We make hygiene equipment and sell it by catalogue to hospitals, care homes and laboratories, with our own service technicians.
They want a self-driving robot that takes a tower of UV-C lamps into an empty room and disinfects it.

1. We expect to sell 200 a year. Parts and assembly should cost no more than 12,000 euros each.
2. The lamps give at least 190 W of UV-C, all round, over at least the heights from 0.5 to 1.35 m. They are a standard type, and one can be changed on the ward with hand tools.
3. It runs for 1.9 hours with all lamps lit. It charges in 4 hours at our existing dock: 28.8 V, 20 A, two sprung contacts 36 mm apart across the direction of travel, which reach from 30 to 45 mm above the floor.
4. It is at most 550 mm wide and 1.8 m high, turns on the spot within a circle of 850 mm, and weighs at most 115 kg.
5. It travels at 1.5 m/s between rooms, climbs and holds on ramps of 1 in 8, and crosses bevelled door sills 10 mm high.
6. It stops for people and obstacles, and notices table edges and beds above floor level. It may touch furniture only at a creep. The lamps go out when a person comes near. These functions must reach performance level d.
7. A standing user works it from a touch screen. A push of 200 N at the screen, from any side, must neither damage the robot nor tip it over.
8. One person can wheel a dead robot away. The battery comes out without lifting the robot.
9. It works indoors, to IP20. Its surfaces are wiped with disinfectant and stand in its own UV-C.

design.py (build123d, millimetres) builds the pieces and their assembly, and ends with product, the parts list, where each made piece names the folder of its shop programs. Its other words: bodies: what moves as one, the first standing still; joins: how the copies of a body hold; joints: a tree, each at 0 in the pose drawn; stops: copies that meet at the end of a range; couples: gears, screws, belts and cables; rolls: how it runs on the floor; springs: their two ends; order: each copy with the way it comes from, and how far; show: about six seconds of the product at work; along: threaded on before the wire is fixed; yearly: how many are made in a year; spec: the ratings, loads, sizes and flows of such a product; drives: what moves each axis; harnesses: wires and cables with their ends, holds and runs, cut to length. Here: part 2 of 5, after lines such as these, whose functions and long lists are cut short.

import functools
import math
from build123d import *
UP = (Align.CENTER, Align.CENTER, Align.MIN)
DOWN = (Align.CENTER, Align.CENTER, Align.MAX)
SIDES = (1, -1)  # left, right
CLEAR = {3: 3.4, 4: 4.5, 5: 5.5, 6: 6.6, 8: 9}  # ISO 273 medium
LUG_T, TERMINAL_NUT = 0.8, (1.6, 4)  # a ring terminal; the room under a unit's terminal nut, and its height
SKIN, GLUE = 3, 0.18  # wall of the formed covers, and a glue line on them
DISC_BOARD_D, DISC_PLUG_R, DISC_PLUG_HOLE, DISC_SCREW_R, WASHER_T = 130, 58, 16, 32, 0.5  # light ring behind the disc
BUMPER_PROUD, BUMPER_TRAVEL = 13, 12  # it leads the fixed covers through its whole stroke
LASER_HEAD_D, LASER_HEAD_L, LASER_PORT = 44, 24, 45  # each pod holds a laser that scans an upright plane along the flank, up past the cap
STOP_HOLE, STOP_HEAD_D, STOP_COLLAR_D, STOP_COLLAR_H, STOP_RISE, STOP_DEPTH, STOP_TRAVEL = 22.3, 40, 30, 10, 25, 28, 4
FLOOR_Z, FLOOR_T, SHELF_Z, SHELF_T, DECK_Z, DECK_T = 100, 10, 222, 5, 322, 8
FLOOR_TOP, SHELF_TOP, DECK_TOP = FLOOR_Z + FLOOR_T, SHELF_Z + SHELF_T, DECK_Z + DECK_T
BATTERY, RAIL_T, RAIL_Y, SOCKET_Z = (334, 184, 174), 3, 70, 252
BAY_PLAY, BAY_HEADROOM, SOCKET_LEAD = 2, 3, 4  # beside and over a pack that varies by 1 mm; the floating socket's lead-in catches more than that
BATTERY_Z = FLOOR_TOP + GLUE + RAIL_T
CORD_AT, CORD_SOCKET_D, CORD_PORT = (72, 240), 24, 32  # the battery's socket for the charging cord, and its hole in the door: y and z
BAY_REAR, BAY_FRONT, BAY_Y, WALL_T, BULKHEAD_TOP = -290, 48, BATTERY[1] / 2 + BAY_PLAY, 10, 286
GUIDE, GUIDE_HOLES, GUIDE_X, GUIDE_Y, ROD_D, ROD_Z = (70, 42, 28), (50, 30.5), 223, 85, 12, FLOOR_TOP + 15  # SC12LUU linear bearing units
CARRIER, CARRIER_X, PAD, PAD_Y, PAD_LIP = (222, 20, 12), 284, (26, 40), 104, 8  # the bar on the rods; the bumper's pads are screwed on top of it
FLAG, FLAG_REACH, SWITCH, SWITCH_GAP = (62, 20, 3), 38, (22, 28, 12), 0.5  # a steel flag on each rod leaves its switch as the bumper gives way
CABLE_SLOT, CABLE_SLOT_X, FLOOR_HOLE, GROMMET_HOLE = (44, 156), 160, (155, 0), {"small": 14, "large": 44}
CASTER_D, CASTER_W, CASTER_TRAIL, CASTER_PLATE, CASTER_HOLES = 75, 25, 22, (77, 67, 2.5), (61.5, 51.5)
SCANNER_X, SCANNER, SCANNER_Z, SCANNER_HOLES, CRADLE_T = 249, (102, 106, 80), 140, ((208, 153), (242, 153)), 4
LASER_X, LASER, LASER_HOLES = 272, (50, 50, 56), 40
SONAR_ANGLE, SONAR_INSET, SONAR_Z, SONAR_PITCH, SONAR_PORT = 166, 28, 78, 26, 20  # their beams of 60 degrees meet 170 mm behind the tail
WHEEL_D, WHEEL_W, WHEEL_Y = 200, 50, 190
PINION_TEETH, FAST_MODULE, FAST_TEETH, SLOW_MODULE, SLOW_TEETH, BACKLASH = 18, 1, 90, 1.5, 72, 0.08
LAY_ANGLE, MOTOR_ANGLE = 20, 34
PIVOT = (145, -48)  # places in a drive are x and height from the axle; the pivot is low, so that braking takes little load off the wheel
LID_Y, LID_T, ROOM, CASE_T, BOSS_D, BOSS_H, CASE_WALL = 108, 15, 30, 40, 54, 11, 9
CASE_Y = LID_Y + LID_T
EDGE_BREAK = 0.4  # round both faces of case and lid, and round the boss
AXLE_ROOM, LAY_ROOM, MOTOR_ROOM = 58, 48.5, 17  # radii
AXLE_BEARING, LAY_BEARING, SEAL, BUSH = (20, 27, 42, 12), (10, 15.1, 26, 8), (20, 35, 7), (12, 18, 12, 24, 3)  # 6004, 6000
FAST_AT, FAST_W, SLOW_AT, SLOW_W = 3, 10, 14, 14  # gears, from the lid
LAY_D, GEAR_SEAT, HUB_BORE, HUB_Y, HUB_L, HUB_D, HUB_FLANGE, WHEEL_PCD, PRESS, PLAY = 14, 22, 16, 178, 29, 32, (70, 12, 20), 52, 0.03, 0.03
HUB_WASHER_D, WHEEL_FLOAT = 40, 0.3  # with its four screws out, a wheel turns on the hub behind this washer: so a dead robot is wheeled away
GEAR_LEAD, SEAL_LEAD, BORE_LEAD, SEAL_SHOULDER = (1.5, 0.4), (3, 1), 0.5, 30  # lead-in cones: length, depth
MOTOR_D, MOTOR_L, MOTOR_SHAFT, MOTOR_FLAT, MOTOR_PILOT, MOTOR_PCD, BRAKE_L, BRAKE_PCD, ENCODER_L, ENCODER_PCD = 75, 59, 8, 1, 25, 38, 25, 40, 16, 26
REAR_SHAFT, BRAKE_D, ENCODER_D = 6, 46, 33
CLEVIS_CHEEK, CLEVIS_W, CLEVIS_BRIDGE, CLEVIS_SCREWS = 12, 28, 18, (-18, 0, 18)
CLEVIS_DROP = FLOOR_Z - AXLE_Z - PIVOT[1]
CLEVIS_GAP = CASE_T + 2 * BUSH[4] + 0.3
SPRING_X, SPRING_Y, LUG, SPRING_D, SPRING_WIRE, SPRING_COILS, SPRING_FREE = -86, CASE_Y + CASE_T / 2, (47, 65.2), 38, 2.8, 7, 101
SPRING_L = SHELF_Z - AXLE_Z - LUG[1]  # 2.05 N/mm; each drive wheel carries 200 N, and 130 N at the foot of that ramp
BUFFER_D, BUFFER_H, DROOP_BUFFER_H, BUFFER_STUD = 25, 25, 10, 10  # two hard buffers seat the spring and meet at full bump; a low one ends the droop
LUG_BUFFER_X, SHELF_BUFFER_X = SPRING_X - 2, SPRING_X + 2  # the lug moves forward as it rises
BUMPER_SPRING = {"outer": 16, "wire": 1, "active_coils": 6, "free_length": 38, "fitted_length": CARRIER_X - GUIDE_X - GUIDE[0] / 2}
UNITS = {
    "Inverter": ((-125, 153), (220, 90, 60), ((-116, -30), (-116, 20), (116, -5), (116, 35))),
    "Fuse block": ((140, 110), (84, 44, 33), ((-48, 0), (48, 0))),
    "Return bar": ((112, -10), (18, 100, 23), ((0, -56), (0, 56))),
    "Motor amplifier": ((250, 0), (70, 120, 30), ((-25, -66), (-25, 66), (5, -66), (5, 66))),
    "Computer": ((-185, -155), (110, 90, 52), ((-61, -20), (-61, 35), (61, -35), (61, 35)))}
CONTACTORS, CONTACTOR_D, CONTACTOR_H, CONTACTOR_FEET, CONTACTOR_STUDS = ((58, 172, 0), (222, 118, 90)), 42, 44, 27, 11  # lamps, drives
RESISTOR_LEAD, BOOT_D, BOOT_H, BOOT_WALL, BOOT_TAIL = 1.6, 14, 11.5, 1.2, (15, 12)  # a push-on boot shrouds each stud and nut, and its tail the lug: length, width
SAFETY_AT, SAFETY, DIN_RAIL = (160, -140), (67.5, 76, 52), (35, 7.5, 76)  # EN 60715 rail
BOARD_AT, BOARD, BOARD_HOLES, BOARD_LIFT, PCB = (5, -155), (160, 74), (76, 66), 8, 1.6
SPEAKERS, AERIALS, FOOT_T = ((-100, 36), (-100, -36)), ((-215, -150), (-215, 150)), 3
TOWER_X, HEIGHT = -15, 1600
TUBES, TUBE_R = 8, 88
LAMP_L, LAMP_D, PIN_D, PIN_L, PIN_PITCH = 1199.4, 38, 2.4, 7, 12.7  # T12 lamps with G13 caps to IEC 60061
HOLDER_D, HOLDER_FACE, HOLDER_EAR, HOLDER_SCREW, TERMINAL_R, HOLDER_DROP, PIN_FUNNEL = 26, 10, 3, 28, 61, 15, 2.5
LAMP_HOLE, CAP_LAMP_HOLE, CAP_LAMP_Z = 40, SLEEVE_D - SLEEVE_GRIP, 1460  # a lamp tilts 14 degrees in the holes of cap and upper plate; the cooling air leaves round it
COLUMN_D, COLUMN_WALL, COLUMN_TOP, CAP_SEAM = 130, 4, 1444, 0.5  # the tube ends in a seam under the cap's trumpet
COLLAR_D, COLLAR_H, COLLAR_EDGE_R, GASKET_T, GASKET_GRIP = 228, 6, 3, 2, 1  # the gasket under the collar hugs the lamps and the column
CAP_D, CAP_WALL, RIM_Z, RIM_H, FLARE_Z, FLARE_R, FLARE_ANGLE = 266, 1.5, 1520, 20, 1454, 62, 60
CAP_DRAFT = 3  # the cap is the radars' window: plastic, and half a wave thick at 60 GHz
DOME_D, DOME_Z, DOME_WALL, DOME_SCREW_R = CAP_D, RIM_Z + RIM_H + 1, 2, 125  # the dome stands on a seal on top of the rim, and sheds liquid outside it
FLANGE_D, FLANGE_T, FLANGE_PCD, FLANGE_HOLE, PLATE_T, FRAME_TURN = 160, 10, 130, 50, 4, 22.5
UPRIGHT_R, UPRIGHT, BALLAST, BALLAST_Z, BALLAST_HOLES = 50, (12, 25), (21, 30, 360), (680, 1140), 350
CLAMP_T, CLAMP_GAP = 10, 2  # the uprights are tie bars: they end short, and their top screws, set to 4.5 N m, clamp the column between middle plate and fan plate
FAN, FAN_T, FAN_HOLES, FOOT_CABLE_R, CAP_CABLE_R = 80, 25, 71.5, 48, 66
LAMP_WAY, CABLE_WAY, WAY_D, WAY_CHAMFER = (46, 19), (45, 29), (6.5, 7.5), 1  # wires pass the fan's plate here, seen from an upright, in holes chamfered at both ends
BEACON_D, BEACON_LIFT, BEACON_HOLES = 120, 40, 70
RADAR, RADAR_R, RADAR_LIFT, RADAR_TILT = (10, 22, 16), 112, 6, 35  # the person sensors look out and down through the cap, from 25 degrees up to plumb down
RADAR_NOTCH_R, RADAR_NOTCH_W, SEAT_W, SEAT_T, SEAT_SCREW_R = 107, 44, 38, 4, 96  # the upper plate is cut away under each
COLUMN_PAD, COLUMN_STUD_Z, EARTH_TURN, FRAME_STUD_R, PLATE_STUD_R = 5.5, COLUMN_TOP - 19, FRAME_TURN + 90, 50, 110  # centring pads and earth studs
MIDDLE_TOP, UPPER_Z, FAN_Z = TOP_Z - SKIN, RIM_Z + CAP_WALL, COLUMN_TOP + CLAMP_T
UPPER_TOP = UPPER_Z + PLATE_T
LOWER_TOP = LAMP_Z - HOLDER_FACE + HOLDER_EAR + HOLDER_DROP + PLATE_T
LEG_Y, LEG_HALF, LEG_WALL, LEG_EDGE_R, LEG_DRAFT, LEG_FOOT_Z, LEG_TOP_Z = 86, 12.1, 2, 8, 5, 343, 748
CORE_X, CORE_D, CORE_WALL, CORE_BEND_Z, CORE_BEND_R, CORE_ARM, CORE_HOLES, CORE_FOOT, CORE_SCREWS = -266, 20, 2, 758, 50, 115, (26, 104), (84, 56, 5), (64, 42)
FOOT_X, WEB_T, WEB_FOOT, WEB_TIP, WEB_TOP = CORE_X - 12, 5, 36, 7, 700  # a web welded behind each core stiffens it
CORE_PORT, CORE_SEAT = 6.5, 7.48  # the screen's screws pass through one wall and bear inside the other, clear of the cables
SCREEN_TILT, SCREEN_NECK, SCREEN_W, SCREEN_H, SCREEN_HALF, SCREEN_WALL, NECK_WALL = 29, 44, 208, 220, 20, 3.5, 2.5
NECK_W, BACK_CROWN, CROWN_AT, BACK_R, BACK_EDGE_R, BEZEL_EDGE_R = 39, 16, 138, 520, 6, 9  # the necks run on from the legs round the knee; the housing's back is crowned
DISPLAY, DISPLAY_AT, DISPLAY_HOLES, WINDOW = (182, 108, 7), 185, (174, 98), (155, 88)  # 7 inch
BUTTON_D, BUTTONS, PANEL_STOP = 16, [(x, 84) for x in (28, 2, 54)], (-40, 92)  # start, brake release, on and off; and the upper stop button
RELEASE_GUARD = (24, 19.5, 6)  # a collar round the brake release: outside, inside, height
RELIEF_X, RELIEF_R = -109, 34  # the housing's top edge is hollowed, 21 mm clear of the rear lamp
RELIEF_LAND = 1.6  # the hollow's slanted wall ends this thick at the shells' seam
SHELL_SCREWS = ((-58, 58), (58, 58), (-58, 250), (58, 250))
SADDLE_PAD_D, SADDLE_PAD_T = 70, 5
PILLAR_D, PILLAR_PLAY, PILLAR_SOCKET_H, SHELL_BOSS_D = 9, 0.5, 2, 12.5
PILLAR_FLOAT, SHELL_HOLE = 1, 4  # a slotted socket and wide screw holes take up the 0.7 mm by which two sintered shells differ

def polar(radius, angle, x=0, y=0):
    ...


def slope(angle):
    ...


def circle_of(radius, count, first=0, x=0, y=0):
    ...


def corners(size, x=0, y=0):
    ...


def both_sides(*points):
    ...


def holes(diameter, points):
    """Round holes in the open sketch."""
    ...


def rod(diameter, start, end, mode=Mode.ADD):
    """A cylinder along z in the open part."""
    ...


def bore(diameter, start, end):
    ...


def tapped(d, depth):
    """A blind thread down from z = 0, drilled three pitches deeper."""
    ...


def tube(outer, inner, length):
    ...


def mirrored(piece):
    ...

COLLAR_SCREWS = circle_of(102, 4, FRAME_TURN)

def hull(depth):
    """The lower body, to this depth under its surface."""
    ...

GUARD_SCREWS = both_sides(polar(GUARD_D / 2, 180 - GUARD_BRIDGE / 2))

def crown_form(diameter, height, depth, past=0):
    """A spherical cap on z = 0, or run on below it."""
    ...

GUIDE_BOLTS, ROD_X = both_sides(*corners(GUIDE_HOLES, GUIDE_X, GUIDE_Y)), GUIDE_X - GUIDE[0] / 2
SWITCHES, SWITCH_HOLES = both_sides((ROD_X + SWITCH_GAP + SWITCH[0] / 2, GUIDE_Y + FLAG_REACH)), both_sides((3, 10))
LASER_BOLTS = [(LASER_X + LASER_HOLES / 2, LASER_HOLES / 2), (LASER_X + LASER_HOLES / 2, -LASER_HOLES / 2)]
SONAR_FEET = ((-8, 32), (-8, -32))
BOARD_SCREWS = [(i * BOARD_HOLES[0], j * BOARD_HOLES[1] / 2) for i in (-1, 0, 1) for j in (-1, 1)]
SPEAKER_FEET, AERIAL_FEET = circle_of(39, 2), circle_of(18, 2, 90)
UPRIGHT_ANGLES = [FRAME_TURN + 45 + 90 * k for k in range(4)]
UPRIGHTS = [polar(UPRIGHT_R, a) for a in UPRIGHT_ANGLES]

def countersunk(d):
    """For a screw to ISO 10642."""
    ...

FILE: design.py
def make_bumper_carrier():
    """Drawn flat: x across the robot, y up from the rods."""
    with BuildPart() as carrier:
        Box(*CARRIER, align=UP)
        with Locations(*circle_of(GUIDE_Y, 2)):
            bore(CLEAR[5], 0, CARRIER[2])
        with Locations(*[(side * PAD_Y, 0, CARRIER[2] / 2) for side in SIDES]):
            Cylinder(5 / 2, CARRIER[1], rotation=(90, 0, 0), mode=Mode.SUBTRACT)
    return carrier.part


def make_bumper_flag():
    """On a rod's rear end, where it is also the bumper's forward stop."""
    with BuildPart() as flag:
        with BuildSketch():
            with Locations((-FLAG[1] / 2, 0)):
                RectangleRounded(*FLAG[:2], 3, align=(Align.MIN, Align.CENTER))
            holes(CLEAR[5], [(0, 0)])
        extrude(amount=FLAG[2])
    return flag.part


PAD_X = CARRIER_X + CARRIER[2]


@functools.cache
def make_left_bumper_pad():
    """Bonded into the bumper; it bears on the carrier's front, and its lip is screwed down on the carrier's top."""
    with BuildPart() as pad:
        with Locations((0, 0, -CARRIER[1] / 2)):
            Box(40, *PAD, align=(Align.MIN, Align.CENTER, Align.MIN))
        with Locations((-CARRIER[2] / 2, 0, CARRIER[1] / 2)):
            Box(CARRIER[2] + 4, PAD[0], PAD_LIP, align=UP)
            bore(CLEAR[5], 0, PAD_LIP)
        with Locations((BUMPER_PROUD - PAD_X, -PAD_Y, -ROD_Z)):
            add(hull(SKIN + 0.1), mode=Mode.INTERSECT)
    return pad.part


def make_right_bumper_pad():
    return mirrored(make_left_bumper_pad())


def make_bumper_spring():
    return tube(BUMPER_SPRING["outer"], BUMPER_SPRING["outer"] - 2 * BUMPER_SPRING["wire"], BUMPER_SPRING["fitted_length"])


# ================================================================ Drives
# Drawn as on the right side: x forward, y up, z outward along the axle.

LAY = polar(SLOW_MODULE * (PINION_TEETH + SLOW_TEETH) / 2, LAY_ANGLE)
MOTOR = polar(FAST_MODULE * (PINION_TEETH + FAST_TEETH) / 2, MOTOR_ANGLE, *LAY)
LID_SCREWS = [polar(AXLE_ROOM + CASE_WALL / 2, a) for a in (100, 160, 225, 295)] + [polar(LAY_ROOM + CASE_WALL / 2, a, *LAY) for a in (-15, 92)]
K6, H7, END_PLAY = 0.01, 0.01, 0.2  # bearings are pressed on their shafts and slide in case and lid, where they have end play
LID_DOWELS = [polar(AXLE_ROOM + CASE_WALL / 2, 192), polar(LAY_ROOM + CASE_WALL / 2, -55, *LAY)]
MOTOR_SCREWS = circle_of(MOTOR_PCD / 2, 4, 45, *MOTOR)
KEYS = {  # DIN 6885 A: shaft, width and height, length, depth in the shaft, depth in the hub
    "motor": (MOTOR_SHAFT, 2, 8, 1.2, 1), "lay": (LAY_D, 5, 8, 3, 2.3), "gear": (GEAR_SEAT, 6, 10, 3.5, 2.8), "hub": (HUB_BORE, 5, 20, 3, 2.3)}
KEY_AT = {"motor": FAST_AT + FAST_W / 2, "lay": FAST_AT + FAST_W / 2, "gear": SLOW_AT + SLOW_W / 2, "hub": HUB_Y - CASE_Y + 13}


def gear_room(wall):
    with BuildSketch() as room:
        for centre, radius in (((0, 0), AXLE_ROOM), (LAY, LAY_ROOM), (MOTOR, MOTOR_ROOM)):
            with Locations(centre):
                Circle(radius + wall)
        offset(amount=11)
        offset(amount=-11)
    return room.sketch


def bearing_seats(face, way, play=0):
    """Seats for both shafts, sunk from this face; a relief clears each inner ring."""
    for centre, (_, _, outer, width) in (((0, 0), AXLE_BEARING), (LAY, LAY_BEARING)):
        with Locations(Plane((*centre, face), z_dir=(0, 0, way))):
            bore(outer + H7, 0, width + play)
            bore(outer - 7, 0, width + play + 0.5)
            Cone(outer / 2 + 0.4, outer / 2, 0.4, align=UP, mode=Mode.SUBTRACT)


def break_edges(faces):
    """Chamfers the outlines of these faces of the open part."""
    chamfer([edge for face in faces for edge in face.outer_wire().edges()], EDGE_BREAK)


@functools.cache
def make_right_gear_case():
    with BuildPart() as case:
        with BuildSketch():
            add(gear_room(CASE_WALL))
            SlotCenterPoint(polar(40, 152, *PIVOT), PIVOT, 32)  # nose
            with Locations((SPRING_X - 21, LUG[0])):  # the spring's lug
                RectangleRounded(100, LUG[1] - LUG[0], 2, align=Align.MIN)
            offset(amount=8.5)
            offset(amount=-8.5)
            holes(BUSH[1], [PIVOT])
        extrude(amount=CASE_T)
        break_edges(case.faces().filter_by(Plane.XY))
        rod(BOSS_D, CASE_T, CASE_T + BOSS_H)
        break_edges(case.faces().group_by(Axis.Z)[-1])
        extrude(gear_room(0), amount=ROOM, dir=(0, 0, 1), mode=Mode.SUBTRACT)
        bearing_seats(ROOM, 1)
        bore(SEAL_SHOULDER, ROOM, CASE_T + BOSS_H)
        with Locations((0, 0, CASE_T + BOSS_H)):
            bore(SEAL[1], -SEAL[2], 0)
            Cone(SEAL[1] / 2, SEAL[1] / 2 + BORE_LEAD, BORE_LEAD, align=DOWN, mode=Mode.SUBTRACT)
        with Locations(*LID_SCREWS), Locations(Rot(180, 0, 0)):
            tapped(4, 12)
        with Locations(*LID_DOWELS):
            bore(4, 0, 8)
            bore(3.8, 0, 8.5)
        with Locations((LUG_BUFFER_X, sum(LUG) / 2, CASE_T / 2)):  # for the buffer that seats the spring
            Cylinder(6 / 2, LUG[1] - LUG[0], rotation=(90, 0, 0), mode=Mode.SUBTRACT)
    return case.part


def make_left_gear_case():
    return mirrored(make_right_gear_case())


@functools.cache
def make_right_gear_lid():
    with BuildPart() as lid:
        with BuildSketch():
            add(gear_room(CASE_WALL))
            holes(MOTOR_PILOT, [MOTOR])
            holes(4.05, LID_DOWELS)
            holes(CLEAR[4], MOTOR_SCREWS + LID_SCREWS)
        extrude(amount=-LID_T)
        break_edges(lid.faces().filter_by(Plane.XY))
        bearing_seats(0, -1, END_PLAY)
        with Locations(*MOTOR_SCREWS):
            bore(8.5, -5, 0)
    return lid.part


def make_left_gear_lid():
    return mirrored(make_right_gear_lid())


def gear_outline(module, teeth):
    """Involute teeth of 20 degrees; one is centred on x."""
    pitch = module * teeth / 2
    base, root, tip = pitch * math.cos(math.radians(20)), pitch - 1.25 * module, pitch + module
    involute = lambda r: math.degrees(math.sqrt((r / base) ** 2 - 1) - math.acos(base / r))
    half = lambda r: 90 / teeth - math.degrees(BACKLASH / 2 / pitch) + involute(pitch) - involute(max(r, base))
    radii = (max(base, root), pitch, tip)
    with BuildSketch() as outline:
        with BuildLine() as line:
            with BuildLine(mode=Mode.PRIVATE) as tooth:
                for way in (-1, 1):
                    ThreePointArc(*(polar(r, way * half(r)) for r in radii))
                    if base > root:
                        Line(polar(root, way * half(root)), polar(base, way * half(base)))
                CenterArc((0, 0), tip, -half(tip), 2 * half(tip))
                CenterArc((0, 0), root, half(root), 360 / teeth - 2 * half(root))
            add([edge.rotate(Axis.Z, 360 * k / teeth) for k in range(teeth) for edge in tooth.edges()])
        make_face(line.edges())
    return outline.sketch


def keyed_bore(key, length):
    shaft, width, _, _, depth = KEYS[key]
    bore(shaft, 0, length)
    Box(shaft / 2 + depth, width, length, align=(Align.MIN, Align.CENTER, Align.MIN), mode=Mode.SUBTRACT)


def spur_gear(module, teeth, width, key):
    with BuildPart() as gear:
        extrude(gear_outline(module, teeth), amount=width, dir=(0, 0, 1))
        keyed_bore(key, width)
        with Locations(Pos(0, 0, width), Rot(180, 0, 0)):
            Cone(KEYS[key][0] / 2, KEYS[key][0] / 2 + BORE_LEAD, BORE_LEAD, align=DOWN, mode=Mode.SUBTRACT)
    return gear.part


def make_motor_pinion():
    return spur_gear(FAST_MODULE, PINION_TEETH, FAST_W + 2, "motor")


def make_lay_gear():
    return spur_gear(FAST_MODULE, FAST_TEETH, FAST_W, "lay")


def make_axle_gear():
    return spur_gear(SLOW_MODULE, SLOW_TEETH, SLOW_W, "gear")


def make_key(key):
    """As it lies in its shaft, on the side of +x."""
    shaft, width, length, depth, _ = KEYS[key]
    with BuildPart() as part:
        with BuildSketch(Plane.YZ.offset(shaft / 2 - depth)), Locations((0, KEY_AT[key])):
            SlotOverall(length, width, rotation=90)
        extrude(amount=width)
    return part.part


def turned(steps, lead=0.5, cones=()):
    """A shaft of (diameter, from, to) steps, with a lead-in at both ends. cones: (step, its end, length, depth) of the lead-ins between."""
    with BuildPart() as shaft:
        for step in steps:
            rod(*step)
        ends = shaft.edges().filter_by(GeomType.CIRCLE).sort_by(Axis.Z)
        chamfer([ends[0], ends[-1]], lead)
        for (d, start, _), z, length, depth in cones:
            with BuildSketch(Plane.XZ):
                Polygon((d / 2 - depth, z), (d / 2, z), (d / 2, z + (length if z == start else -length)), align=None)
            revolve(axis=Axis.Z, mode=Mode.SUBTRACT)
    return shaft.part


LAY_PINION = (FAST_AT + FAST_W, ROOM - 1)
LAYSHAFT = ((LAY_BEARING[0] + K6, -LAY_BEARING[3], 0), (LAY_D + PRESS, 0, LAY_PINION[0]), (SLOW_MODULE * (PINION_TEETH + 2), *LAY_PINION),
            (LAY_D, LAY_PINION[1], ROOM), (LAY_BEARING[0] + K6, ROOM, ROOM + LAY_BEARING[3]))
AXLE = ((AXLE_BEARING[0] + K6, -AXLE_BEARING[3], 0), (26, 0, SLOW_AT), (GEAR_SEAT + PRESS, SLOW_AT, SLOW_AT + SLOW_W),
        (AXLE_BEARING[0] + K6, SLOW_AT + SLOW_W, ROOM + AXLE_BEARING[3]), (SEAL[0] - PLAY, ROOM + AXLE_BEARING[3], HUB_Y - CASE_Y),
        (HUB_BORE - PLAY, HUB_Y - CASE_Y, HUB_Y - CASE_Y + HUB_L - 1))
LAY_CONES, AXLE_CONES = [(LAYSHAFT[1], 0, *GEAR_LEAD)], [(AXLE[2], AXLE[2][2], *GEAR_LEAD), (AXLE[4], AXLE[4][2], *SEAL_LEAD)]
HUB = ((HUB_D, 0, HUB_FLANGE[1]), HUB_FLANGE, (HUB_D - 0.05, HUB_FLANGE[2], HUB_L))
CLEVIS_HALF = CLEVIS_GAP / 2 + CLEVIS_CHEEK
PIVOT_PIN = ((17, -CLEVIS_HALF - 3, -CLEVIS_HALF), (BUSH[0] - PLAY, -CLEVIS_HALF, CLEVIS_HALF))


def make_layshaft():
    with BuildPart() as shaft:
        add(turned(LAYSHAFT, cones=LAY_CONES))
        with BuildSketch(Plane.XY.offset(LAY_PINION[0])):
            Circle(20)
            add(gear_outline(SLOW_MODULE, PINION_TEETH), mode=Mode.SUBTRACT)
        extrude(amount=LAY_PINION[1] - LAY_PINION[0], mode=Mode.SUBTRACT)
        add(make_key("lay"), mode=Mode.SUBTRACT)
    return shaft.part


def make_axle():
    with BuildPart() as shaft:
        add(turned(AXLE, cones=AXLE_CONES))
        add([make_key("gear"), make_key("hub")], mode=Mode.SUBTRACT)
        with Locations((0, 0, AXLE[-1][2])):
            tapped(6, 15)
    return shaft.part


def make_wheel_hub():
    with BuildPart() as hub:
        add(turned(HUB))
        keyed_bore("hub", HUB_L)
        with PolarLocations(WHEEL_PCD / 2, 4, 45):
            bore(6, *HUB_FLANGE[1:])
    return hub.part


def make_pivot_pin():
    return turned(PIVOT_PIN)


def make_pivot_clevis():
    """It hangs under the floor plate; the origin is the middle of the pivot."""
    with BuildPart() as clevis:
        with BuildSketch(Plane.XZ):
            Circle(CLEVIS_W / 2)
            Rectangle(CLEVIS_W, CLEVIS_DROP, align=(Align.CENTER, Align.MIN))
            holes(BUSH[0], [(0, 0)])
        extrude(amount=CLEVIS_HALF, both=True)
        with Locations((0, 0, CLEVIS_DROP - CLEVIS_BRIDGE)):
            Box(CLEVIS_W, CLEVIS_GAP, CLEVIS_DROP, align=DOWN, mode=Mode.SUBTRACT)
        with Locations(*[(0, y) for y in CLEVIS_SCREWS]):
            bore(6, CLEVIS_DROP - CLEVIS_BRIDGE, CLEVIS_DROP)
        with Locations(Location((0, CLEVIS_HALF - CLEVIS_CHEEK / 2, 0), (0, 90, 0))):
            bore(5, 0, CLEVIS_W / 2)  # set screw
    return clevis.part


def make_suspension_spring():
    return tube(SPRING_D, SPRING_D - 2 * SPRING_WIRE, SPRING_L)


# ================================================================ Tower

DOME_SCREWS = circle_of(DOME_SCREW_R, 3, FRAME_TURN)
RADAR_SEAT = Pos(RADAR_R, 0, RADAR_LIFT) * Rot(0, RADAR_TILT, 0)  # from the middle of the upper plate's top
CAP_CABLES = [polar(CAP_CABLE_R, EARTH_TURN), *circle_of(UPRIGHT_R, TUBES)]  # for the earth wire, and for each lamp's pair
RADAR_FEET = ((3, 15), (3, -15))
SHORT_SPACER, LONG_SPACER = LOWER_TOP - PLATE_T - DECK_TOP - FLANGE_T, MIDDLE_TOP - CLAMP_T - LOWER_TOP
TOP_SPACER, UPRIGHT_L = UPPER_Z - FAN_Z, COLUMN_TOP - CLAMP_GAP - MIDDLE_TOP
SPACER = (16, 7)


def make_foot_flange():
    with BuildPart() as flange:
        with BuildSketch():
            Circle(FLANGE_D / 2)
            holes(FLANGE_HOLE, [(0, 0)])
            holes(8, circle_of(FLANGE_PCD / 2, 6, FRAME_TURN))
            holes(CLEAR[6], UPRIGHTS)
        extrude(amount=FLANGE_T)
    return flange.part


def make_short_spacer():
    return tube(*SPACER, SHORT_SPACER)


def make_long_spacer():
    return tube(*SPACER, LONG_SPACER)


def make_top_spacer():
    return tube(*SPACER, TOP_SPACER)


def make_lower_plate():
    with BuildPart() as plate:
        with BuildSketch():
            Circle(COLLAR_D / 2)
            with PolarLocations(TUBE_R, TUBES):  # keyholes for the lamps and their wires, and holes for the holders' standoffs
                Circle((LAMP_HOLE + 1) / 2, mode=Mode.SUBTRACT)
                RectangleRounded(TUBE_R - TERMINAL_R + 6, 19, 2, align=(Align.MAX, Align.CENTER), mode=Mode.SUBTRACT)
                holes(3, circle_of(HOLDER_SCREW, 2, 90))
            holes(CLEAR[6], UPRIGHTS)
            holes(26, [(0, 0)])
            holes(GROMMET_HOLE["small"], [polar(FOOT_CABLE_R, FRAME_TURN + 180)])
            holes(4, [*circle_of(33, 2, FRAME_TURN), polar(FRAME_STUD_R, EARTH_TURN)])
        extrude(amount=PLATE_T)
    return plate.part


def make_middle_plate():
    with BuildPart() as plate:
        with BuildSketch():
            Circle(COLLAR_D / 2 + 2)
            holes(COLUMN_D - 2 * COLUMN_WALL - 2, [(0, 0)])
            with PolarLocations(UPRIGHT_R + 3, 4, UPRIGHT_ANGLES[0]):  # tongues under the uprights
                RectangleRounded(24, UPRIGHT[1] - 3, 3)
            holes(LAMP_HOLE + 1, circle_of(TUBE_R, TUBES))
            holes(4, COLLAR_SCREWS)
            holes(CLEAR[6], UPRIGHTS)
        extrude(amount=CLAMP_T)
    return plate.part


def make_upper_plate():
    with BuildPart() as plate:
        with BuildSketch():
            Circle(CAP_D / 2 - 5)
            holes(CAP_LAMP_HOLE, circle_of(TUBE_R, TUBES))
            holes(CLEAR[6], UPRIGHTS)
            holes(FAN - 8, [(0, 0)])
            holes(4, [*circle_of(BEACON_HOLES / math.sqrt(2), 4, FRAME_TURN), polar(PLATE_STUD_R, EARTH_TURN)])
            holes(3, circle_of(SEAT_SCREW_R, 4, UPRIGHT_ANGLES[0]))
            holes(GROMMET_HOLE["small"], CAP_CABLES)
            with PolarLocations(RADAR_NOTCH_R, 4, UPRIGHT_ANGLES[0]):
                RectangleRounded(40, RADAR_NOTCH_W, 2.5, align=(Align.MIN, Align.CENTER), mode=Mode.SUBTRACT)
            with PolarLocations(DOME_SCREW_R + 3, 3, FRAME_TURN):
                SlotOverall(11, 4.5, mode=Mode.SUBTRACT)
        extrude(amount=PLATE_T)
    return plate.part


def make_sensor_seat():
    """A wedge that tilts a person sensor down; its heel hangs in the upper plate's notch, which clocks it."""
    front, rear = (polar(reach, -RADAR_TILT, RADAR_R, RADAR_LIFT) for reach in (7, -6))
    with BuildPart() as seat:
        with BuildSketch(Plane.XZ):
            heel = RADAR_NOTCH_R + 0.2
            Polygon((heel - 4, 0), (heel, 0), (heel, -PLATE_T), (RADAR_R + 2, -PLATE_T), front, rear, (heel - 4, rear[1]), align=None)
        extrude(amount=SEAT_W / 2, both=True)
        with BuildSketch(), Locations((SEAT_SCREW_R + 2, 0)):
            RectangleRounded(16, 14, 2)
        extrude(amount=SEAT_T)
        with Locations((SEAT_SCREW_R, 0)):
            bore(CLEAR[3], 0, SEAT_T)
        with Locations(RADAR_SEAT), Locations(*RADAR_FEET):
            bore(2.3, -7.5, 0)
    return seat.part


def make_upright():
    """The ballasts are screwed to its side of -x."""
    with BuildPart() as bar:
        Box(*UPRIGHT, UPRIGHT_L, align=UP)
        with Locations(Pos(0, 0, UPRIGHT_L), Rot(180, 0, 0)):
            tapped(6, 20)
        with Locations(*[Location((0, 0, z + way * BALLAST_HOLES / 2 - MIDDLE_TOP), (0, 90, 0)) for z in BALLAST_Z for way in (-1, 1)]):
            bore(4, -UPRIGHT[0] / 2, UPRIGHT[0] / 2)
    return bar.part


def make_column():
    with BuildPart() as column:
        add(tube(COLUMN_D, COLUMN_D - 2 * COLUMN_WALL, COLUMN_TOP - MIDDLE_TOP))
        with Locations(Plane((0, 0, COLUMN_STUD_Z - MIDDLE_TOP), z_dir=polar(1, EARTH_TURN))):  # for its earth stud
            bore(CLEAR[4], 0, COLUMN_D)
    return column.part


def make_collar():
    with BuildPart() as collar:
        rod(COLLAR_D, 0, COLLAR_H)
        fillet(collar.edges().sort_by(Axis.Z)[-1], COLLAR_EDGE_R)
        bore(COLUMN_D + 0.8, 0, COLLAR_H)
        with PolarLocations(TUBE_R, TUBES):
            bore(LAMP_HOLE, 0, COLLAR_H)
        with Locations((0, 0, COLLAR_H)), Locations(*COLLAR_SCREWS):
            countersunk(4)
    return collar.part


def make_collar_gasket():
    with BuildPart() as gasket:
        with BuildSketch():
            Circle(COLLAR_D / 2)
            holes(COLUMN_D - GASKET_GRIP, [(0, 0)])
            holes(LAMP_D - GASKET_GRIP, circle_of(TUBE_R, TUBES))
            holes(CLEAR[4], COLLAR_SCREWS)
        extrude(amount=GASKET_T)
    return gasket.part


def make_fan_plate():
    """Bears on the column's top, and shuts the cap's throat round the fan, so that all its air is drawn up the column, past the ballasts."""
    with BuildPart() as plate:
        with BuildSketch():
            Circle(COLUMN_D / 2 - CAP_WALL - 0.15)
            holes(FAN - 4, [(0, 0)])
            holes(4, corners((FAN_HOLES, FAN_HOLES)))
            holes(CLEAR[6], circle_of(UPRIGHT_R, 4))
        extrude(amount=CLAMP_T)
        with PolarLocations(0, 4), Locations(*both_sides(LAMP_WAY)):
            bore(WAY_D[0], 0, CLAMP_T)
        with PolarLocations(0, 2, 0, 180), Locations(CABLE_WAY):
            bore(WAY_D[1], 0, CLAMP_T)
        chamfer([e for e in plate.edges().filter_by(GeomType.CIRCLE) if round(2 * e.radius, 1) in WAY_D], WAY_CHAMFER)
    return plate.part

def cap_form(depth, past=0):
    """The cap's trumpet and rim above the column, this far in from the outside, or run on past its ends."""
    lean, top = slope(CAP_DRAFT), RIM_Z + RIM_H - COLUMN_TOP
    neck, rim, under = COLUMN_D / 2 - depth, CAP_D / 2 - depth, RIM_Z - COLUMN_TOP + depth
    knee = FLARE_Z - COLUMN_TOP + (FLARE_R + depth) * slope(FLARE_ANGLE / 2)
    foot, waist = (neck + (CAP_SEAM - past) * lean, CAP_SEAM - past), neck + knee * lean
    turns = {(waist, knee): FLARE_R + depth, (waist + (under - knee) * slope(FLARE_ANGLE), under): 3 + depth, (rim - (top - under) * lean, under): 4 - depth}
    with BuildPart() as form:
        with BuildSketch(Plane.XZ):
            with BuildLine():
                FilletPolyline(foot, *turns, (rim + past * lean, top + past), radius=list(turns.values()))
                Polyline((rim + past * lean, top + past), (0, top + past), (0, foot[1]), foot)
            make_face()
        revolve(axis=Axis.Z)
    return form.part


@functools.cache
def make_cap():
    with BuildPart() as cap:
        add(cap_form(0))
        add(cap_form(CAP_WALL, 1), mode=Mode.SUBTRACT)
        with PolarLocations(TUBE_R, TUBES):  # each ends square, where it would run out in a feather edge
            bore(CAP_LAMP_HOLE, CAP_LAMP_Z - COLUMN_TOP, RIM_Z - COLUMN_TOP + 5)
        with Locations(*DOME_SCREWS):
            bore(CLEAR[3], 0, RIM_Z - COLUMN_TOP + 5)
    return cap.part


def make_dome():
    with BuildPart() as dome:
        add(crown_form(DOME_D, HEIGHT - DOME_Z, 0))
        add(crown_form(DOME_D, HEIGHT - DOME_Z, DOME_WALL), mode=Mode.SUBTRACT)
    return dome.part


def make_dome_lug():
    """Bonded into the dome."""
    with BuildPart() as lug:
        with Locations((-3, 0)):
            Box(16, 16, 40, align=UP)
        with Locations((-DOME_SCREW_R, 0, DOME_Z - UPPER_TOP)):
            add(crown_form(DOME_D, HEIGHT - DOME_Z, DOME_WALL + GLUE, 1), mode=Mode.INTERSECT)
        with Locations((-3, 0)):
            Box(16, 16, DOME_Z - UPPER_TOP - GLUE / 2, align=UP)
        bore(4, 0, 10)  # for a heat-set insert
    return lug.part


# ================================================================ Legs and screen

# The screen's frame starts at the cores' bend: x to the robot's right, y up the screen, z toward the user.
SCREEN = Plane((CORE_X, 0, CORE_BEND_Z), x_dir=(0, -1, 0), z_dir=(-1, 0, slope(SCREEN_TILT)))
CORE_Z = DECK_TOP + CORE_FOOT[2]
CROWN_CENTRE = (0, CROWN_AT, BACK_R - SCREEN_HALF - BACK_CROWN)


def make_leg_core():
    knee = (0, CORE_BEND_Z - CORE_Z)
    with BuildPart() as core:
        with BuildLine(Plane.XZ):
            FilletPolyline((0, 0), knee, polar(CORE_ARM, 90 - SCREEN_TILT, *knee), radius=CORE_BEND_R)
        with BuildSketch():
            Circle(CORE_D / 2)
            holes(CORE_D - 2 * CORE_WALL, [(0, 0)])
        sweep()
        with Locations(*[Location((0, 0, knee[1]), (0, SCREEN_TILT, 0)) * Location((0, 0, s), (0, 90, 0)) for s in CORE_HOLES]):
            bore(CLEAR[3], 0, CORE_D)
            bore(CORE_PORT, -CORE_D, 0)
    return core.part


def make_leg_foot():
    with BuildPart() as foot:
        with BuildSketch():
            RectangleRounded(*CORE_FOOT[:2], 6)
            holes(CORE_D - 2 * CORE_WALL, [(CORE_X - FOOT_X, 0)])
            holes(CLEAR[5], corners(CORE_SCREWS))
        extrude(amount=CORE_FOOT[2])
    return foot.part


def make_leg_web():
    """Drawn flat: x forward from the core's rear, y up from the foot."""
    with BuildPart() as web:
        with BuildSketch():
            Polygon((0, 0), (0, WEB_TOP - CORE_Z), (-WEB_TIP, WEB_TOP - CORE_Z), (-WEB_FOOT, 0), align=None)
        extrude(amount=WEB_T)
    return web.part


def lamp_relief(wall):
    """The upright room that the housing leaves round the rear lamp."""
    with BuildPart() as relief:
        with Locations(SCREEN.location.inverse() * Pos(RELIEF_X, 0)):
            rod(2 * (RELIEF_R + wall), LEG_TOP_Z, HEIGHT)
    return relief.part


@functools.cache
def screen_form(wall, thin):
    """The housing and its two necks, each this far under its surface."""
    with BuildPart() as form:
        with BuildSketch(Plane.XY.offset(SCREEN_HALF - wall)) as front:
            with Locations((0, SCREEN_NECK + SCREEN_H / 2)):
                Rectangle(SCREEN_W - 2 * wall, SCREEN_H - 2 * wall)
            fillet(front.vertices().group_by(Axis.Y)[0], 24 - wall)
            fillet(front.vertices().group_by(Axis.Y)[-1], 38 - wall)
        extrude(amount=-3 * SCREEN_HALF)
        with Locations(CROWN_CENTRE):
            Sphere(BACK_R - wall, rotation=(90, 0, 0), mode=Mode.INTERSECT)
        fillet(form.faces().filter_by(GeomType.SPHERE).edges(), BACK_EDGE_R - wall)
        fillet(form.faces().sort_by(Axis.Z)[-1].edges(), BEZEL_EDGE_R - wall)
        for side in SIDES:
            with BuildLine(Plane.YZ.offset(side * LEG_Y)) as knee:
                FilletPolyline(polar(30, 180 + SCREEN_TILT), (0, 0), (SCREEN_NECK + 25, 0), radius=CORE_BEND_R)
            with BuildSketch(Plane(knee.line @ 0, x_dir=(1, 0, 0), z_dir=knee.line % 0)):
                RectangleRounded(2 * (LEG_HALF + 1 - thin), NECK_W - 2 * thin, LEG_EDGE_R - thin)
            sweep(path=knee.line)
        add(lamp_relief(wall), mode=Mode.SUBTRACT)
    return form.part


def screen_shell(way):
    """Half of the housing, on the user's side (way 1) or the tower's (way -1)."""
    with BuildPart() as shell:
        add(screen_form(0, 0))
        room = screen_form(SCREEN_WALL if way > 0 else NECK_WALL, NECK_WALL)  # its crown lets the back be as thin as the necks
        add(room, mode=Mode.SUBTRACT)
        land = section(room if way > 0 else lamp_relief(0), Plane.XY.offset(way * RELIEF_LAND), mode=Mode.PRIVATE)
        extrude(land, amount=RELIEF_LAND, dir=(0, 0, -way), mode=Mode.SUBTRACT)  # no feather edge where the hollow crosses the seam
        split(bisect_by=Plane(SCREEN.location.inverse() * Pos(0, 0, LEG_TOP_Z + 0.6)))  # the necks end level, on the legs
        split(bisect_by=Plane.XY, keep=Keep.TOP if way > 0 else Keep.BOTTOM)
    return shell.part


CORE_BOLTS = [(side * LEG_Y, s) for side in SIDES for s in CORE_HOLES]
SHELL_FLOOR = SCREEN_HALF - SCREEN_WALL


def saddles(way, diameter):
    """Seats for the cores in the necks and in the housing, in the open part."""
    for x, y in CORE_BOLTS:
        width, height = (10, 9) if y < SCREEN_NECK else (26, 9.5 if way > 0 else SCREEN_HALF + BACK_CROWN)
        with Locations((x, y, way * (CORE_D / 2 - 1 + height / 2))):
            Box(width, 10, height)
        with Locations((x, y)):
            Cylinder(diameter / 2, 10, rotation=(90, 0, 0), mode=Mode.SUBTRACT)


def make_screen_back():
    with BuildPart() as shell:
        with Locations(*[(side * LEG_Y, CORE_HOLES[1]) for side in SIDES]):  # the wall is thicker under the upper saddles
            rod(SADDLE_PAD_D, -SCREEN_HALF - BACK_CROWN, 0)
        with Locations(CROWN_CENTRE):
            Sphere(BACK_R - SADDLE_PAD_T, rotation=(90, 0, 0), mode=Mode.SUBTRACT)
        saddles(-1, CORE_D)
        with Locations(*SHELL_SCREWS):
            rod(PILLAR_D, -SCREEN_HALF - BACK_CROWN, 0)
            bore(2.3, -12, 0)
        add(screen_form(1, 1), mode=Mode.INTERSECT)  # saddles and pillars end inside the crowned wall
        add(screen_shell(-1))
        with Locations(*CORE_BOLTS):  # for heat-set inserts
            bore(4, -CORE_D / 2 - 6.1, 0)
    return shell.part


def make_screen_bezel():
    """Its face is."""
    with BuildPart() as shell:
        add(screen_shell(1))
        saddles(1, CORE_D + 0.4)
        with Locations(*corners(DISPLAY_HOLES, 0, DISPLAY_AT)):
            rod(7, SHELL_FLOOR - DISPLAY[2] + 1, SHELL_FLOOR + 1)
            bore(1.7, 0, SHELL_FLOOR + 0.5)
        with Locations(SHELL_SCREWS[0]):  # a round socket locates it on one of the back's pillars
            rod(SHELL_BOSS_D, -PILLAR_SOCKET_H, 0)
            bore(PILLAR_D + PILLAR_PLAY, -PILLAR_SOCKET_H, 0)
        with BuildSketch(), Locations(SHELL_SCREWS[2]):  # a slotted one above it clocks it; the other two bosses only rest on their pillars
            SlotCenterToCenter(2 * PILLAR_FLOAT, SHELL_BOSS_D, rotation=90)
        extrude(amount=PILLAR_SOCKET_H, both=True)
        with BuildSketch(), Locations(SHELL_SCREWS[2]):
            SlotCenterToCenter(2 * PILLAR_FLOAT, PILLAR_D + PILLAR_PLAY, rotation=90)
        extrude(amount=-PILLAR_SOCKET_H, mode=Mode.SUBTRACT)
        with Locations(*SHELL_SCREWS):  # counterbored bosses
            rod(SHELL_BOSS_D, 0, SHELL_FLOOR + 1)
            bore(SHELL_HOLE, 0, SCREEN_WALL)
            bore(8, SCREEN_WALL, SCREEN_HALF)
        with Locations((*BUTTONS[1], SCREEN_HALF)):
            add(tube(*RELEASE_GUARD))
        with BuildSketch():
            with Locations((0, DISPLAY_AT)):
                RectangleRounded(*WINDOW, 2)
            with Locations(*BUTTONS):
                Circle(BUTTON_D / 2 + 0.15)
            with Locations(PANEL_STOP):
                Circle(STOP_HOLE / 2)
        extrude(amount=SCREEN_HALF, mode=Mode.SUBTRACT)
    return shell.part


# ================================================================ Boards

def make_control_board():
    with BuildPart() as board:
        with BuildSketch():
            Rectangle(*BOARD)
            holes(3.2, BOARD_SCREWS)
        extrude(amount=PCB)
    return board.part


def make_beacon_board():
    with BuildPart() as board:
        with BuildSketch():
            Circle(BEACON_D / 2)
            holes(4.3, corners((BEACON_HOLES, BEACON_HOLES)))
        extrude(amount=PCB)
    return board.part


def make_disc_board():
    with BuildPart() as board:
        with BuildSketch():
            Circle(DISC_BOARD_D / 2)
            holes(3.2, circle_of(DISC_SCREW_R, 3, 90))
        extrude(amount=PCB)
    return board.part


# ================================================================ Bought parts

def make_screw(standard, d, length):
    """The face that bears lies on z = 0; a countersunk head's top does."""
    across = {3: 5.5, 4: 7, 5: 8.5, 6: 10, 8: 13}.get(d)
    with BuildPart() as screw:
        rod(d, -length, 0)
        chamfer(screw.edges().sort_by(Axis.Z)[0], 0.1 * d)
        if standard == "ISO4762":
            top, key = d, 0.8 * d
            rod(across, 0, top)
        elif standard == "ISO10642":
            top, key = 0, 0.62 * d
            Cone(d / 2, 1.12 * d, 0.62 * d, align=DOWN)
        else:
            top, key = (0.55 if standard == "ISO7380" else 0.8) * d, 0.62 * d
            rod(1.9 * d if d < 6 else 1.75 * d, 0, top)
            fillet(screw.edges().sort_by(Axis.Z)[-1], 0.45 * d)
        with BuildSketch(Plane.XY.offset(top)):
            RegularPolygon(key / 2, 6, major_radius=False)
        extrude(amount=-0.4 * d, mode=Mode.SUBTRACT)
    return screw.part


def make_set_screw():
    with BuildPart() as screw:
        rod(5, -8, 0)
        with BuildSketch():
            RegularPolygon(1.25, 6, major_radius=False)
        extrude(amount=-3, mode=Mode.SUBTRACT)
    return screw.part


def make_bumper_rod():
    with BuildPart() as shaft:
        add(turned([(ROD_D - 0.02, 0, CARRIER_X - ROD_X)]))
        with Locations(Pos(0, 0, CARRIER_X - ROD_X), Rot(180, 0, 0)):
            tapped(5, 15)
    return shaft.part


def make_bumper_guide():
    with BuildPart() as guide:
        Box(*GUIDE, align=UP)
        with Locations((0, 0, ROD_Z - FLOOR_TOP)):
            Cylinder(ROD_D / 2 + 0.02, GUIDE[0], rotation=(0, 90, 0), mode=Mode.SUBTRACT)
        with Locations(*corners(GUIDE_HOLES)):
            bore(4.3, 0, GUIDE[2])
    return guide.part


def make_buffer(height, stud):
    """Its steel plate lies on z = 0, and has an M6 stud or an M6 hole."""
    with BuildPart() as buffer:
        rod(BUFFER_D, 0, height)
        if stud:
            rod(6, -BUFFER_STUD, 0)
        else:
            bore(6, 0, 6)
    return buffer.part


def make_rim_seal():
    """The rim's top edge lies on z = 0; the dome squeezes the seal by 0.2."""
    with BuildPart() as seal:
        with Locations((0, 0, -4)):
            add(tube(CAP_D + 1.4, CAP_D - 2 * CAP_WALL - 1.8, 5.2))
        with Locations((0, 0, COLUMN_TOP - RIM_Z - RIM_H)):
            add(make_cap(), mode=Mode.SUBTRACT)
    return seal.part


def hex_nut(d, flats, height):
    with BuildPart() as nut:
        with BuildSketch():
            RegularPolygon(flats / 2, 6, major_radius=False)
            holes(d, [(0, 0)])
        extrude(amount=height)
    return nut.part


def make_standoff(length):
    with BuildPart() as standoff:
        add(hex_nut(3, 5.5, length))
        rod(3, -6, 2)
    return standoff.part


def make_pivot_bush():
    with BuildPart() as bush:
        rod(BUSH[1], -BUSH[2], 0)
        rod(BUSH[3], 0, BUSH[4])
        bore(BUSH[0], -BUSH[2], BUSH[4])
    return bush.part


def make_shaft_seal():
    with BuildPart() as seal:
        add(tube(SEAL[1], SEAL[0], SEAL[2]))
        add(tube(SEAL[1] - 4, SEAL[0] + 4, SEAL[2] - 2), mode=Mode.SUBTRACT)
    return seal.part


def make_grommet(hole, plate):
    with BuildPart() as grommet:
        rod(hole, -plate, 0)
        rod(hole + 5, 0, 1.5)
        bore(hole - 4, -plate, 1.5)
    return grommet.part


def make_edge_guard():
    with BuildPart() as guard:
        for grow, start, height, mode in ((0, -SHELF_T, SHELF_T, Mode.ADD), (2.5, 0, 1.5, Mode.ADD), (-1.5, -SHELF_T, 10, Mode.SUBTRACT)):
            with BuildSketch(Plane.XY.offset(start)):
                RectangleRounded(CABLE_SLOT[0] + 2 * grow, CABLE_SLOT[1] + 2 * grow, 15 + grow)
            extrude(amount=height, mode=mode)
    return guard.part


def make_tie_mount():
    with BuildPart() as mount:
        Box(13, 13, 1, align=UP)
        Box(8, 6, 4, align=UP)
        with Locations((0, 0, 1)):
            Box(4, 6, 1.6, align=UP, mode=Mode.SUBTRACT)
    return mount.part


def make_drive_wheel():
    web = HUB_Y + HUB_FLANGE[2] - WHEEL_Y
    with BuildPart() as wheel:
        Cylinder(WHEEL_D / 2, WHEEL_W)
        fillet(wheel.edges().filter_by(GeomType.CIRCLE), 14)
        bore(120, -WHEEL_W / 2, web)
        bore(120, web + 6, WHEEL_W / 2)
        rod(HUB_WASHER_D, web, HUB_Y + HUB_L - WHEEL_FLOAT - WHEEL_Y)
        bore(HUB_D, web, WHEEL_W / 2)
        with PolarLocations(WHEEL_PCD / 2, 4, 45):
            bore(CLEAR[6], web, web + 6)
    return wheel.part


def make_motor_stator():
    """Its flange lies on z = 0; the steel rear shield is the brake's friction face."""
    with BuildPart() as stator:
        rod(MOTOR_D, -MOTOR_L, 0)
        rod(MOTOR_PILOT - 0.04, 0, 2)
        bore(41, 14 - MOTOR_L, -14)
        bore(MOTOR_SHAFT + 0.1, -MOTOR_L, 2)
        with PolarLocations(MOTOR_PCD / 2, 4, 45):
            bore(4, -8, 0)
        with PolarLocations(BRAKE_PCD / 2, 3):
            bore(3, -MOTOR_L, 8 - MOTOR_L)
    return stator.part


def rear_shaft(start, end, mode=Mode.ADD):
    """The motor's rear shaft with its flat, in the open part."""
    with BuildSketch(Plane.XY.offset(start), mode=Mode.PRIVATE) as section:
        Circle(REAR_SHAFT / 2)
        with Locations((-MOTOR_FLAT, 0)):
            Rectangle(REAR_SHAFT, 2 * REAR_SHAFT, mode=Mode.INTERSECT)
    extrude(section.sketch, amount=end - start, dir=(0, 0, 1), mode=mode)


def make_motor_rotor():
    """From the lid's inner face."""
    with BuildPart() as rotor:
        rod(MOTOR_SHAFT, -LID_T - MOTOR_L, 2 - LID_T)
        rear_shaft(3 - LID_T - MOTOR_L - BRAKE_L - ENCODER_L, -LID_T - MOTOR_L)
        rod(MOTOR_SHAFT - 0.02, 2 - LID_T, FAST_AT + FAST_W + 1)  # f7: the pinion is keyed, and set with retaining compound
        rod(40, 14.1 - LID_T - MOTOR_L, -14.1 - LID_T)
        add(make_key("motor"), mode=Mode.SUBTRACT)
    return rotor.part


def make_brake_body():
    with BuildPart() as brake:
        rod(BRAKE_D, -BRAKE_L, 0)
        bore(34, -4.4, 0)
        bore(11.5, -BRAKE_L, 0)
        with PolarLocations(BRAKE_PCD / 2, 3):
            bore(3.2, -BRAKE_L, 0)
        with PolarLocations(ENCODER_PCD / 2, 2, 90):
            bore(3, -BRAKE_L, 6 - BRAKE_L)
    return brake.part


def make_brake_disc():
    """The hub, and the friction disc that floats on its splines, as one."""
    with BuildPart() as disc:
        rod(33, -4.2, -0.2)
        rod(10.5, -8.2, -0.2)
        rear_shaft(-11, 0, Mode.SUBTRACT)
    return disc.part


def make_encoder_body():
    with BuildPart() as encoder:
        rod(ENCODER_D, -ENCODER_L, 0)
        bore(21, -11, -3)
        bore(REAR_SHAFT + 1, 2 - ENCODER_L, 0)
        with PolarLocations(ENCODER_PCD / 2, 2, 90):
            bore(3.2, -ENCODER_L, 0)
    return encoder.part


def make_encoder_disc():
    with BuildPart() as disc:
        rod(20, -5, -4)
        rod(12, -10, -4)
        rear_shaft(-10, -4, Mode.SUBTRACT)
    return disc.part


def make_caster_plate():
    thick = CASTER_PLATE[2]
    with BuildPart() as plate:
        with BuildSketch():
            RectangleRounded(*CASTER_PLATE[:2], 6)
            holes(8.2, corners(CASTER_HOLES))
        extrude(amount=-thick)
        with Locations((0, 0, -thick)):  # upper ball race
            Cone(23, 18, 4.4, align=DOWN)
        rod(10, -14.2, -thick)  # king pin, riveted under the fork
        rod(15, -16.5, -14.2)
    return plate.part


def make_caster_fork():
    crown, axle = -11.5, CASTER_D / 2 - FLOOR_Z
    with BuildPart() as fork:
        with BuildSketch(Plane.XZ):
            Polygon((-25, crown), (-CASTER_TRAIL - 10, axle), (-CASTER_TRAIL + 7, axle - 7), (25, crown - 9), (25, crown), align=None)
            with Locations((-CASTER_TRAIL, axle)):
                Circle(10.4)
        extrude(amount=18.5, both=True)
        with Locations((0, 0, crown - 2.5)):
            Box(120, 32, 100, align=DOWN, mode=Mode.SUBTRACT)
        with Locations((0, 0, crown)):  # lower ball race
            Cone(25, 23, 4.5, align=UP)
        bore(10.2, -20, 0)
        with Locations(Location((-CASTER_TRAIL, 0, axle), (90, 0, 0))):
            rod(8, -25, 25)
            rod(13, 18.5, 23.5)
            rod(13, -23.5, -18.5)
    return fork.part


def make_caster_wheel():
    with BuildPart() as wheel:
        Cylinder(CASTER_D / 2, CASTER_W)
        fillet(wheel.edges().filter_by(GeomType.CIRCLE), 4)
        bore(50, 5, 20)
        bore(50, -20, -5)
        rod(18, -15.8, 15.8)
        bore(8.2, -20, 20)
    return wheel.part


def feet(points, d=4):
    """Mounting ears of a unit, in the open part: a short strip from each screw in toward the unit's middle."""
    for x, y in points:
        with Locations(Location((x, y), math.degrees(math.atan2(y, x)))):
            rod(2.5 * d, 0, FOOT_T)
            Box(3 * d, 2.5 * d, FOOT_T, align=(Align.MAX, Align.CENTER, Align.MIN))
            bore(CLEAR[d], 0, FOOT_T)


def terminal(z):
    """An M5 stud with its nut over the cable lug, in the open part."""
    rod(5, z, z + 9)
    with Locations((0, 0, z + TERMINAL_NUT[0])):
        add(hex_nut(4, 8, TERMINAL_NUT[1]))


STUDS = {  # terminal studs on a unit's top, from its middle
    "Fuse block": {"in": (-30, -13), "lamps": (-30, 12), "logic": (0, 12), "drives": (30, 12)},
    "Return bar": {"inverter": (0, 40), "charge": (0, 20), "drives": (0, 0), "logic": (0, -20), "battery": (0, -40)},
    "Motor amplifier": {"plus": (5, 35), "minus": (5, -10)}}


def make_unit(name):
    _, size, screws = UNITS[name]
    with BuildPart() as unit:
        with BuildSketch():
            RectangleRounded(*size[:2], 3)
        extrude(amount=size[2])
        feet(screws)
        if name in STUDS:
            with Locations(*STUDS[name].values()):
                terminal(size[2])
        else:
            with Locations((-size[0] / 8, 0, size[2])), GridLocations(0, 8, 1, 9):  # cooling ribs
                Box(size[0] / 2, 4, 4, align=DOWN, mode=Mode.SUBTRACT)
    return unit.part


def make_contactor():
    with BuildPart() as contactor:
        rod(CONTACTOR_D, 0, CONTACTOR_H)
        feet(circle_of(CONTACTOR_FEET, 2))
        with PolarLocations(CONTACTOR_STUDS, 2):
            terminal(CONTACTOR_H)
    return contactor.part


def make_precharge_resistor():
    """Its two ring terminals lie on z = 0, on a contactor's nuts."""
    with BuildPart() as resistor:
        with Locations((0, 17, 0)):
            Box(48, 10, 10)
        with GridLocations(2 * CONTACTOR_STUDS, 0, 2, 1):
            rod(9, 0, LUG_T)
            Box(RESISTOR_LEAD, 13, LUG_T, align=(Align.CENTER, Align.MIN, Align.MIN))
            bore(5.3, 0, LUG_T)
    return resistor.part


def terminal_boot(grip_d, grip_z):
    """It stands on the stud's base, and grips what has this diameter from this height up; the cable leaves toward x."""
    with BuildPart() as boot:
        with BuildSketch():
            Circle(BOOT_D / 2)
            Rectangle(*BOOT_TAIL, align=(Align.MIN, Align.CENTER))
        extrude(amount=BOOT_H)
        fillet(boot.faces().sort_by(Axis.Z)[-1].edges(), 1)
        bore(BOOT_D - 2 * BOOT_WALL, 0, grip_z)
        Box(BOOT_TAIL[0], BOOT_TAIL[1] - 2 * BOOT_WALL, BOOT_H - BOOT_WALL, align=(Align.MIN, Align.CENTER, Align.MIN), mode=Mode.SUBTRACT)
        rod(grip_d + 2 * BOOT_WALL, grip_z, BOOT_H - BOOT_WALL)
        bore(grip_d, 0, BOOT_H - BOOT_WALL)
    return boot.part


def make_stud_boot():
    return terminal_boot(4.9, sum(TERMINAL_NUT) + 0.2)


def make_contactor_boot():
    """It grips the thin nut, and is slit for the precharge resistor's sleeved lead."""
    with BuildPart() as boot:
        add(terminal_boot(8.9, sum(TERMINAL_NUT) + LUG_T + 0.2))
        with PolarLocations(0, 2, 0, 180):
            Box(RESISTOR_LEAD + 0.4, BOOT_D, sum(TERMINAL_NUT) + LUG_T + 0.2, align=UP, mode=Mode.SUBTRACT)
    return boot.part


def make_mounting_rail():
    width, height, length = DIN_RAIL
    with BuildPart() as rail:
        Box(length, 27, height, align=UP)
        with Locations((0, 0, height)):
            Box(length, width, 1, align=DOWN)
            Box(length, 25, height - 1, align=DOWN, mode=Mode.SUBTRACT)
        with PolarLocations(length / 2 - 7, 2):
            bore(CLEAR[4], 0, 1)
    return rail.part


def make_safety_controller():
    """The rail's top lies on z = 0."""
    with BuildPart() as controller:
        with Locations((0, 0, -4)):
            Box(*SAFETY, align=UP)
            Box(SAFETY[0], DIN_RAIL[0] - 1.2, 4, align=UP, mode=Mode.SUBTRACT)
        Box(SAFETY[0], DIN_RAIL[0], 1, align=DOWN, mode=Mode.SUBTRACT)
    return controller.part


def make_battery():
    """Its front face lies on x = 0."""
    with BuildPart() as battery:
        Box(*BATTERY, align=(Align.MAX, Align.CENTER, Align.MIN))
        chamfer(battery.edges(), 3)
        with Locations((0, 0, SOCKET_Z - BATTERY_Z)):  # blind-mate plug
            Box(WALL_T + 12, 56, 16, align=(Align.MIN, Align.CENTER, Align.CENTER))
        with Locations((-BATTERY[0], 0, BATTERY[2] - 35)):  # grip
            Box(50, 100, 26, mode=Mode.SUBTRACT)
        with Locations(Plane((-BATTERY[0], CORD_AT[0], CORD_AT[1] - BATTERY_Z), z_dir=(1, 0, 0))):  # touch-proof socket for the charging cord
            bore(CORD_SOCKET_D, 0, 18)
            rod(CORD_SOCKET_D / 2, 2, 18)
    return battery.part


def make_battery_socket():
    """On the bulkhead: z forward, y up."""
    with BuildPart() as socket:
        Box(72, 32, 28, align=UP)
        feet(circle_of(44, 2))
        Box(56.4, 16.4, 13, align=UP, mode=Mode.SUBTRACT)
        chamfer(max(socket.faces().sort_by(Axis.Z)[0].inner_wires(), key=lambda wire: wire.length).edges(), SOCKET_LEAD)  # lead-in for the plug
        with Locations(Plane((0, 16, 16), x_dir=(1, 0, 0), z_dir=(0, 1, 0))), GridLocations(22, 0, 3, 1):
            terminal(0)
    return socket.part


def make_scanner():
    body = 34
    with BuildPart() as scanner:
        with BuildSketch() as plan:
            Rectangle(*SCANNER[:2])
            fillet(plan.vertices().group_by(Axis.X)[-1], 45)
        extrude(amount=body)
        with Locations((0, 0, body)):  # optics hood
            Cone(36, 43, SCANNER[2] - body - 8, align=UP)
        rod(86, SCANNER[2] - 8, SCANNER[2])
        with Locations(*[Plane((x - SCANNER_X, side * SCANNER[1] / 2, z - SCANNER_Z), z_dir=(0, side, 0)) for x, z in SCANNER_HOLES for side in SIDES]):
            bore(5, -10, 0)
    return scanner.part


def make_low_laser():
    """It hangs head down from z = 0."""
    with BuildPart() as laser:
        with BuildSketch():
            RectangleRounded(*LASER[:2], 4)
        extrude(amount=-LASER[2] / 2)
        rod(LASER[0] - 4, -LASER[2], -LASER[2] / 2)
        fillet(laser.edges().sort_by(Axis.Z)[0], 5)
        with Locations(*[(x - LASER_X, y) for x, y in LASER_BOLTS]):
            bore(3, -7, 0)
    return laser.part


def make_side_laser():
    """Its shoulder lies on z = 0, inside the pod."""
    with BuildPart() as laser:
        with BuildSketch():
            RectangleRounded(*LASER[:2], 5)
            holes(3.2, GUARD_SCREWS)
        extrude(amount=-LASER[2] / 2)
        rod(LASER_HEAD_D, 0, LASER_HEAD_L)
        fillet(laser.edges().sort_by(Axis.Z)[-1], 2)
    return laser.part


def make_sonar():
    """It hangs under the floor plate."""
    with BuildPart() as sonar:
        Box(16, 50, FLOOR_Z - SONAR_Z + 12, align=(Align.MAX, Align.CENTER, Align.MIN))
        feet(SONAR_FEET)
        with Locations(Location((0, 0, FLOOR_Z - SONAR_Z), (0, 90, 0))), GridLocations(0, SONAR_PITCH, 1, 2):
            rod(16, 0, 17)
    return sonar.part


def make_bumper_switch():
    """It senses toward -x."""
    with BuildPart() as switch:
        Box(*SWITCH, align=UP)
        with Locations(*SWITCH_HOLES):
            bore(3.2, 0, SWITCH[2])
    return switch.part


def make_speaker():
    with BuildPart() as speaker:
        rod(66, 0, 26)
        with Locations((0, 0, 26)):
            Cone(10, 29, 8, align=DOWN, mode=Mode.SUBTRACT)
        feet(SPEAKER_FEET)
    return speaker.part


def make_aerial():
    with BuildPart() as aerial:
        Cone(12, 9, 34, align=UP)
        fillet(aerial.edges().sort_by(Axis.Z)[-1], 4)
        feet(AERIAL_FEET)
    return aerial.part


def make_stop_body():
    with BuildPart() as body:
        rod(STOP_COLLAR_D, 0, STOP_COLLAR_H)
        fillet(body.edges().sort_by(Axis.Z)[-1], 1.5)
        rod(22, -12, 0)
        Box(14, 14, STOP_DEPTH, align=DOWN)  # two break contacts, with their socket toward x
        bore(18.2, -2, STOP_COLLAR_H)
    return body.part


def make_stop_head():
    with BuildPart() as head:
        rod(STOP_HEAD_D, STOP_COLLAR_H + STOP_TRAVEL, STOP_RISE)
        fillet(head.edges().sort_by(Axis.Z)[-1], 6)
        rod(18, STOP_TRAVEL - 1, STOP_RISE - 2)
    return head.part


def make_lamp():
    with BuildPart() as lamp:
        rod(LAMP_D, 0, LAMP_L)
        with GridLocations(0, PIN_PITCH, 1, 2):  # G13 caps
            rod(PIN_D, -PIN_L, LAMP_L + PIN_L)
    return lamp.part


def make_lamp_holder():
    """A sprung G13 socket that the lamp stands on; the terminals lie toward -x."""
    with BuildPart() as holder:
        rod(HOLDER_D, 0, HOLDER_FACE)
        Box(TUBE_R - TERMINAL_R + 5, 14, HOLDER_FACE - 1, align=(Align.MAX, Align.CENTER, Align.MIN))
        with BuildSketch():
            SlotCenterToCenter(2 * HOLDER_SCREW, 7, rotation=90)
            holes(CLEAR[3], circle_of(HOLDER_SCREW, 2, 90))
        extrude(amount=HOLDER_EAR)
        with GridLocations(0, PIN_PITCH, 1, 2):
            bore(PIN_D + 0.05, HOLDER_FACE - PIN_L - 1, HOLDER_FACE)
            with Locations((0, 0, HOLDER_FACE)):  # the lamp is turned until its pins drop into these funnels
                Cone(PIN_D / 2, PIN_D / 2 + PIN_FUNNEL, PIN_FUNNEL, align=DOWN, mode=Mode.SUBTRACT)
    return holder.part
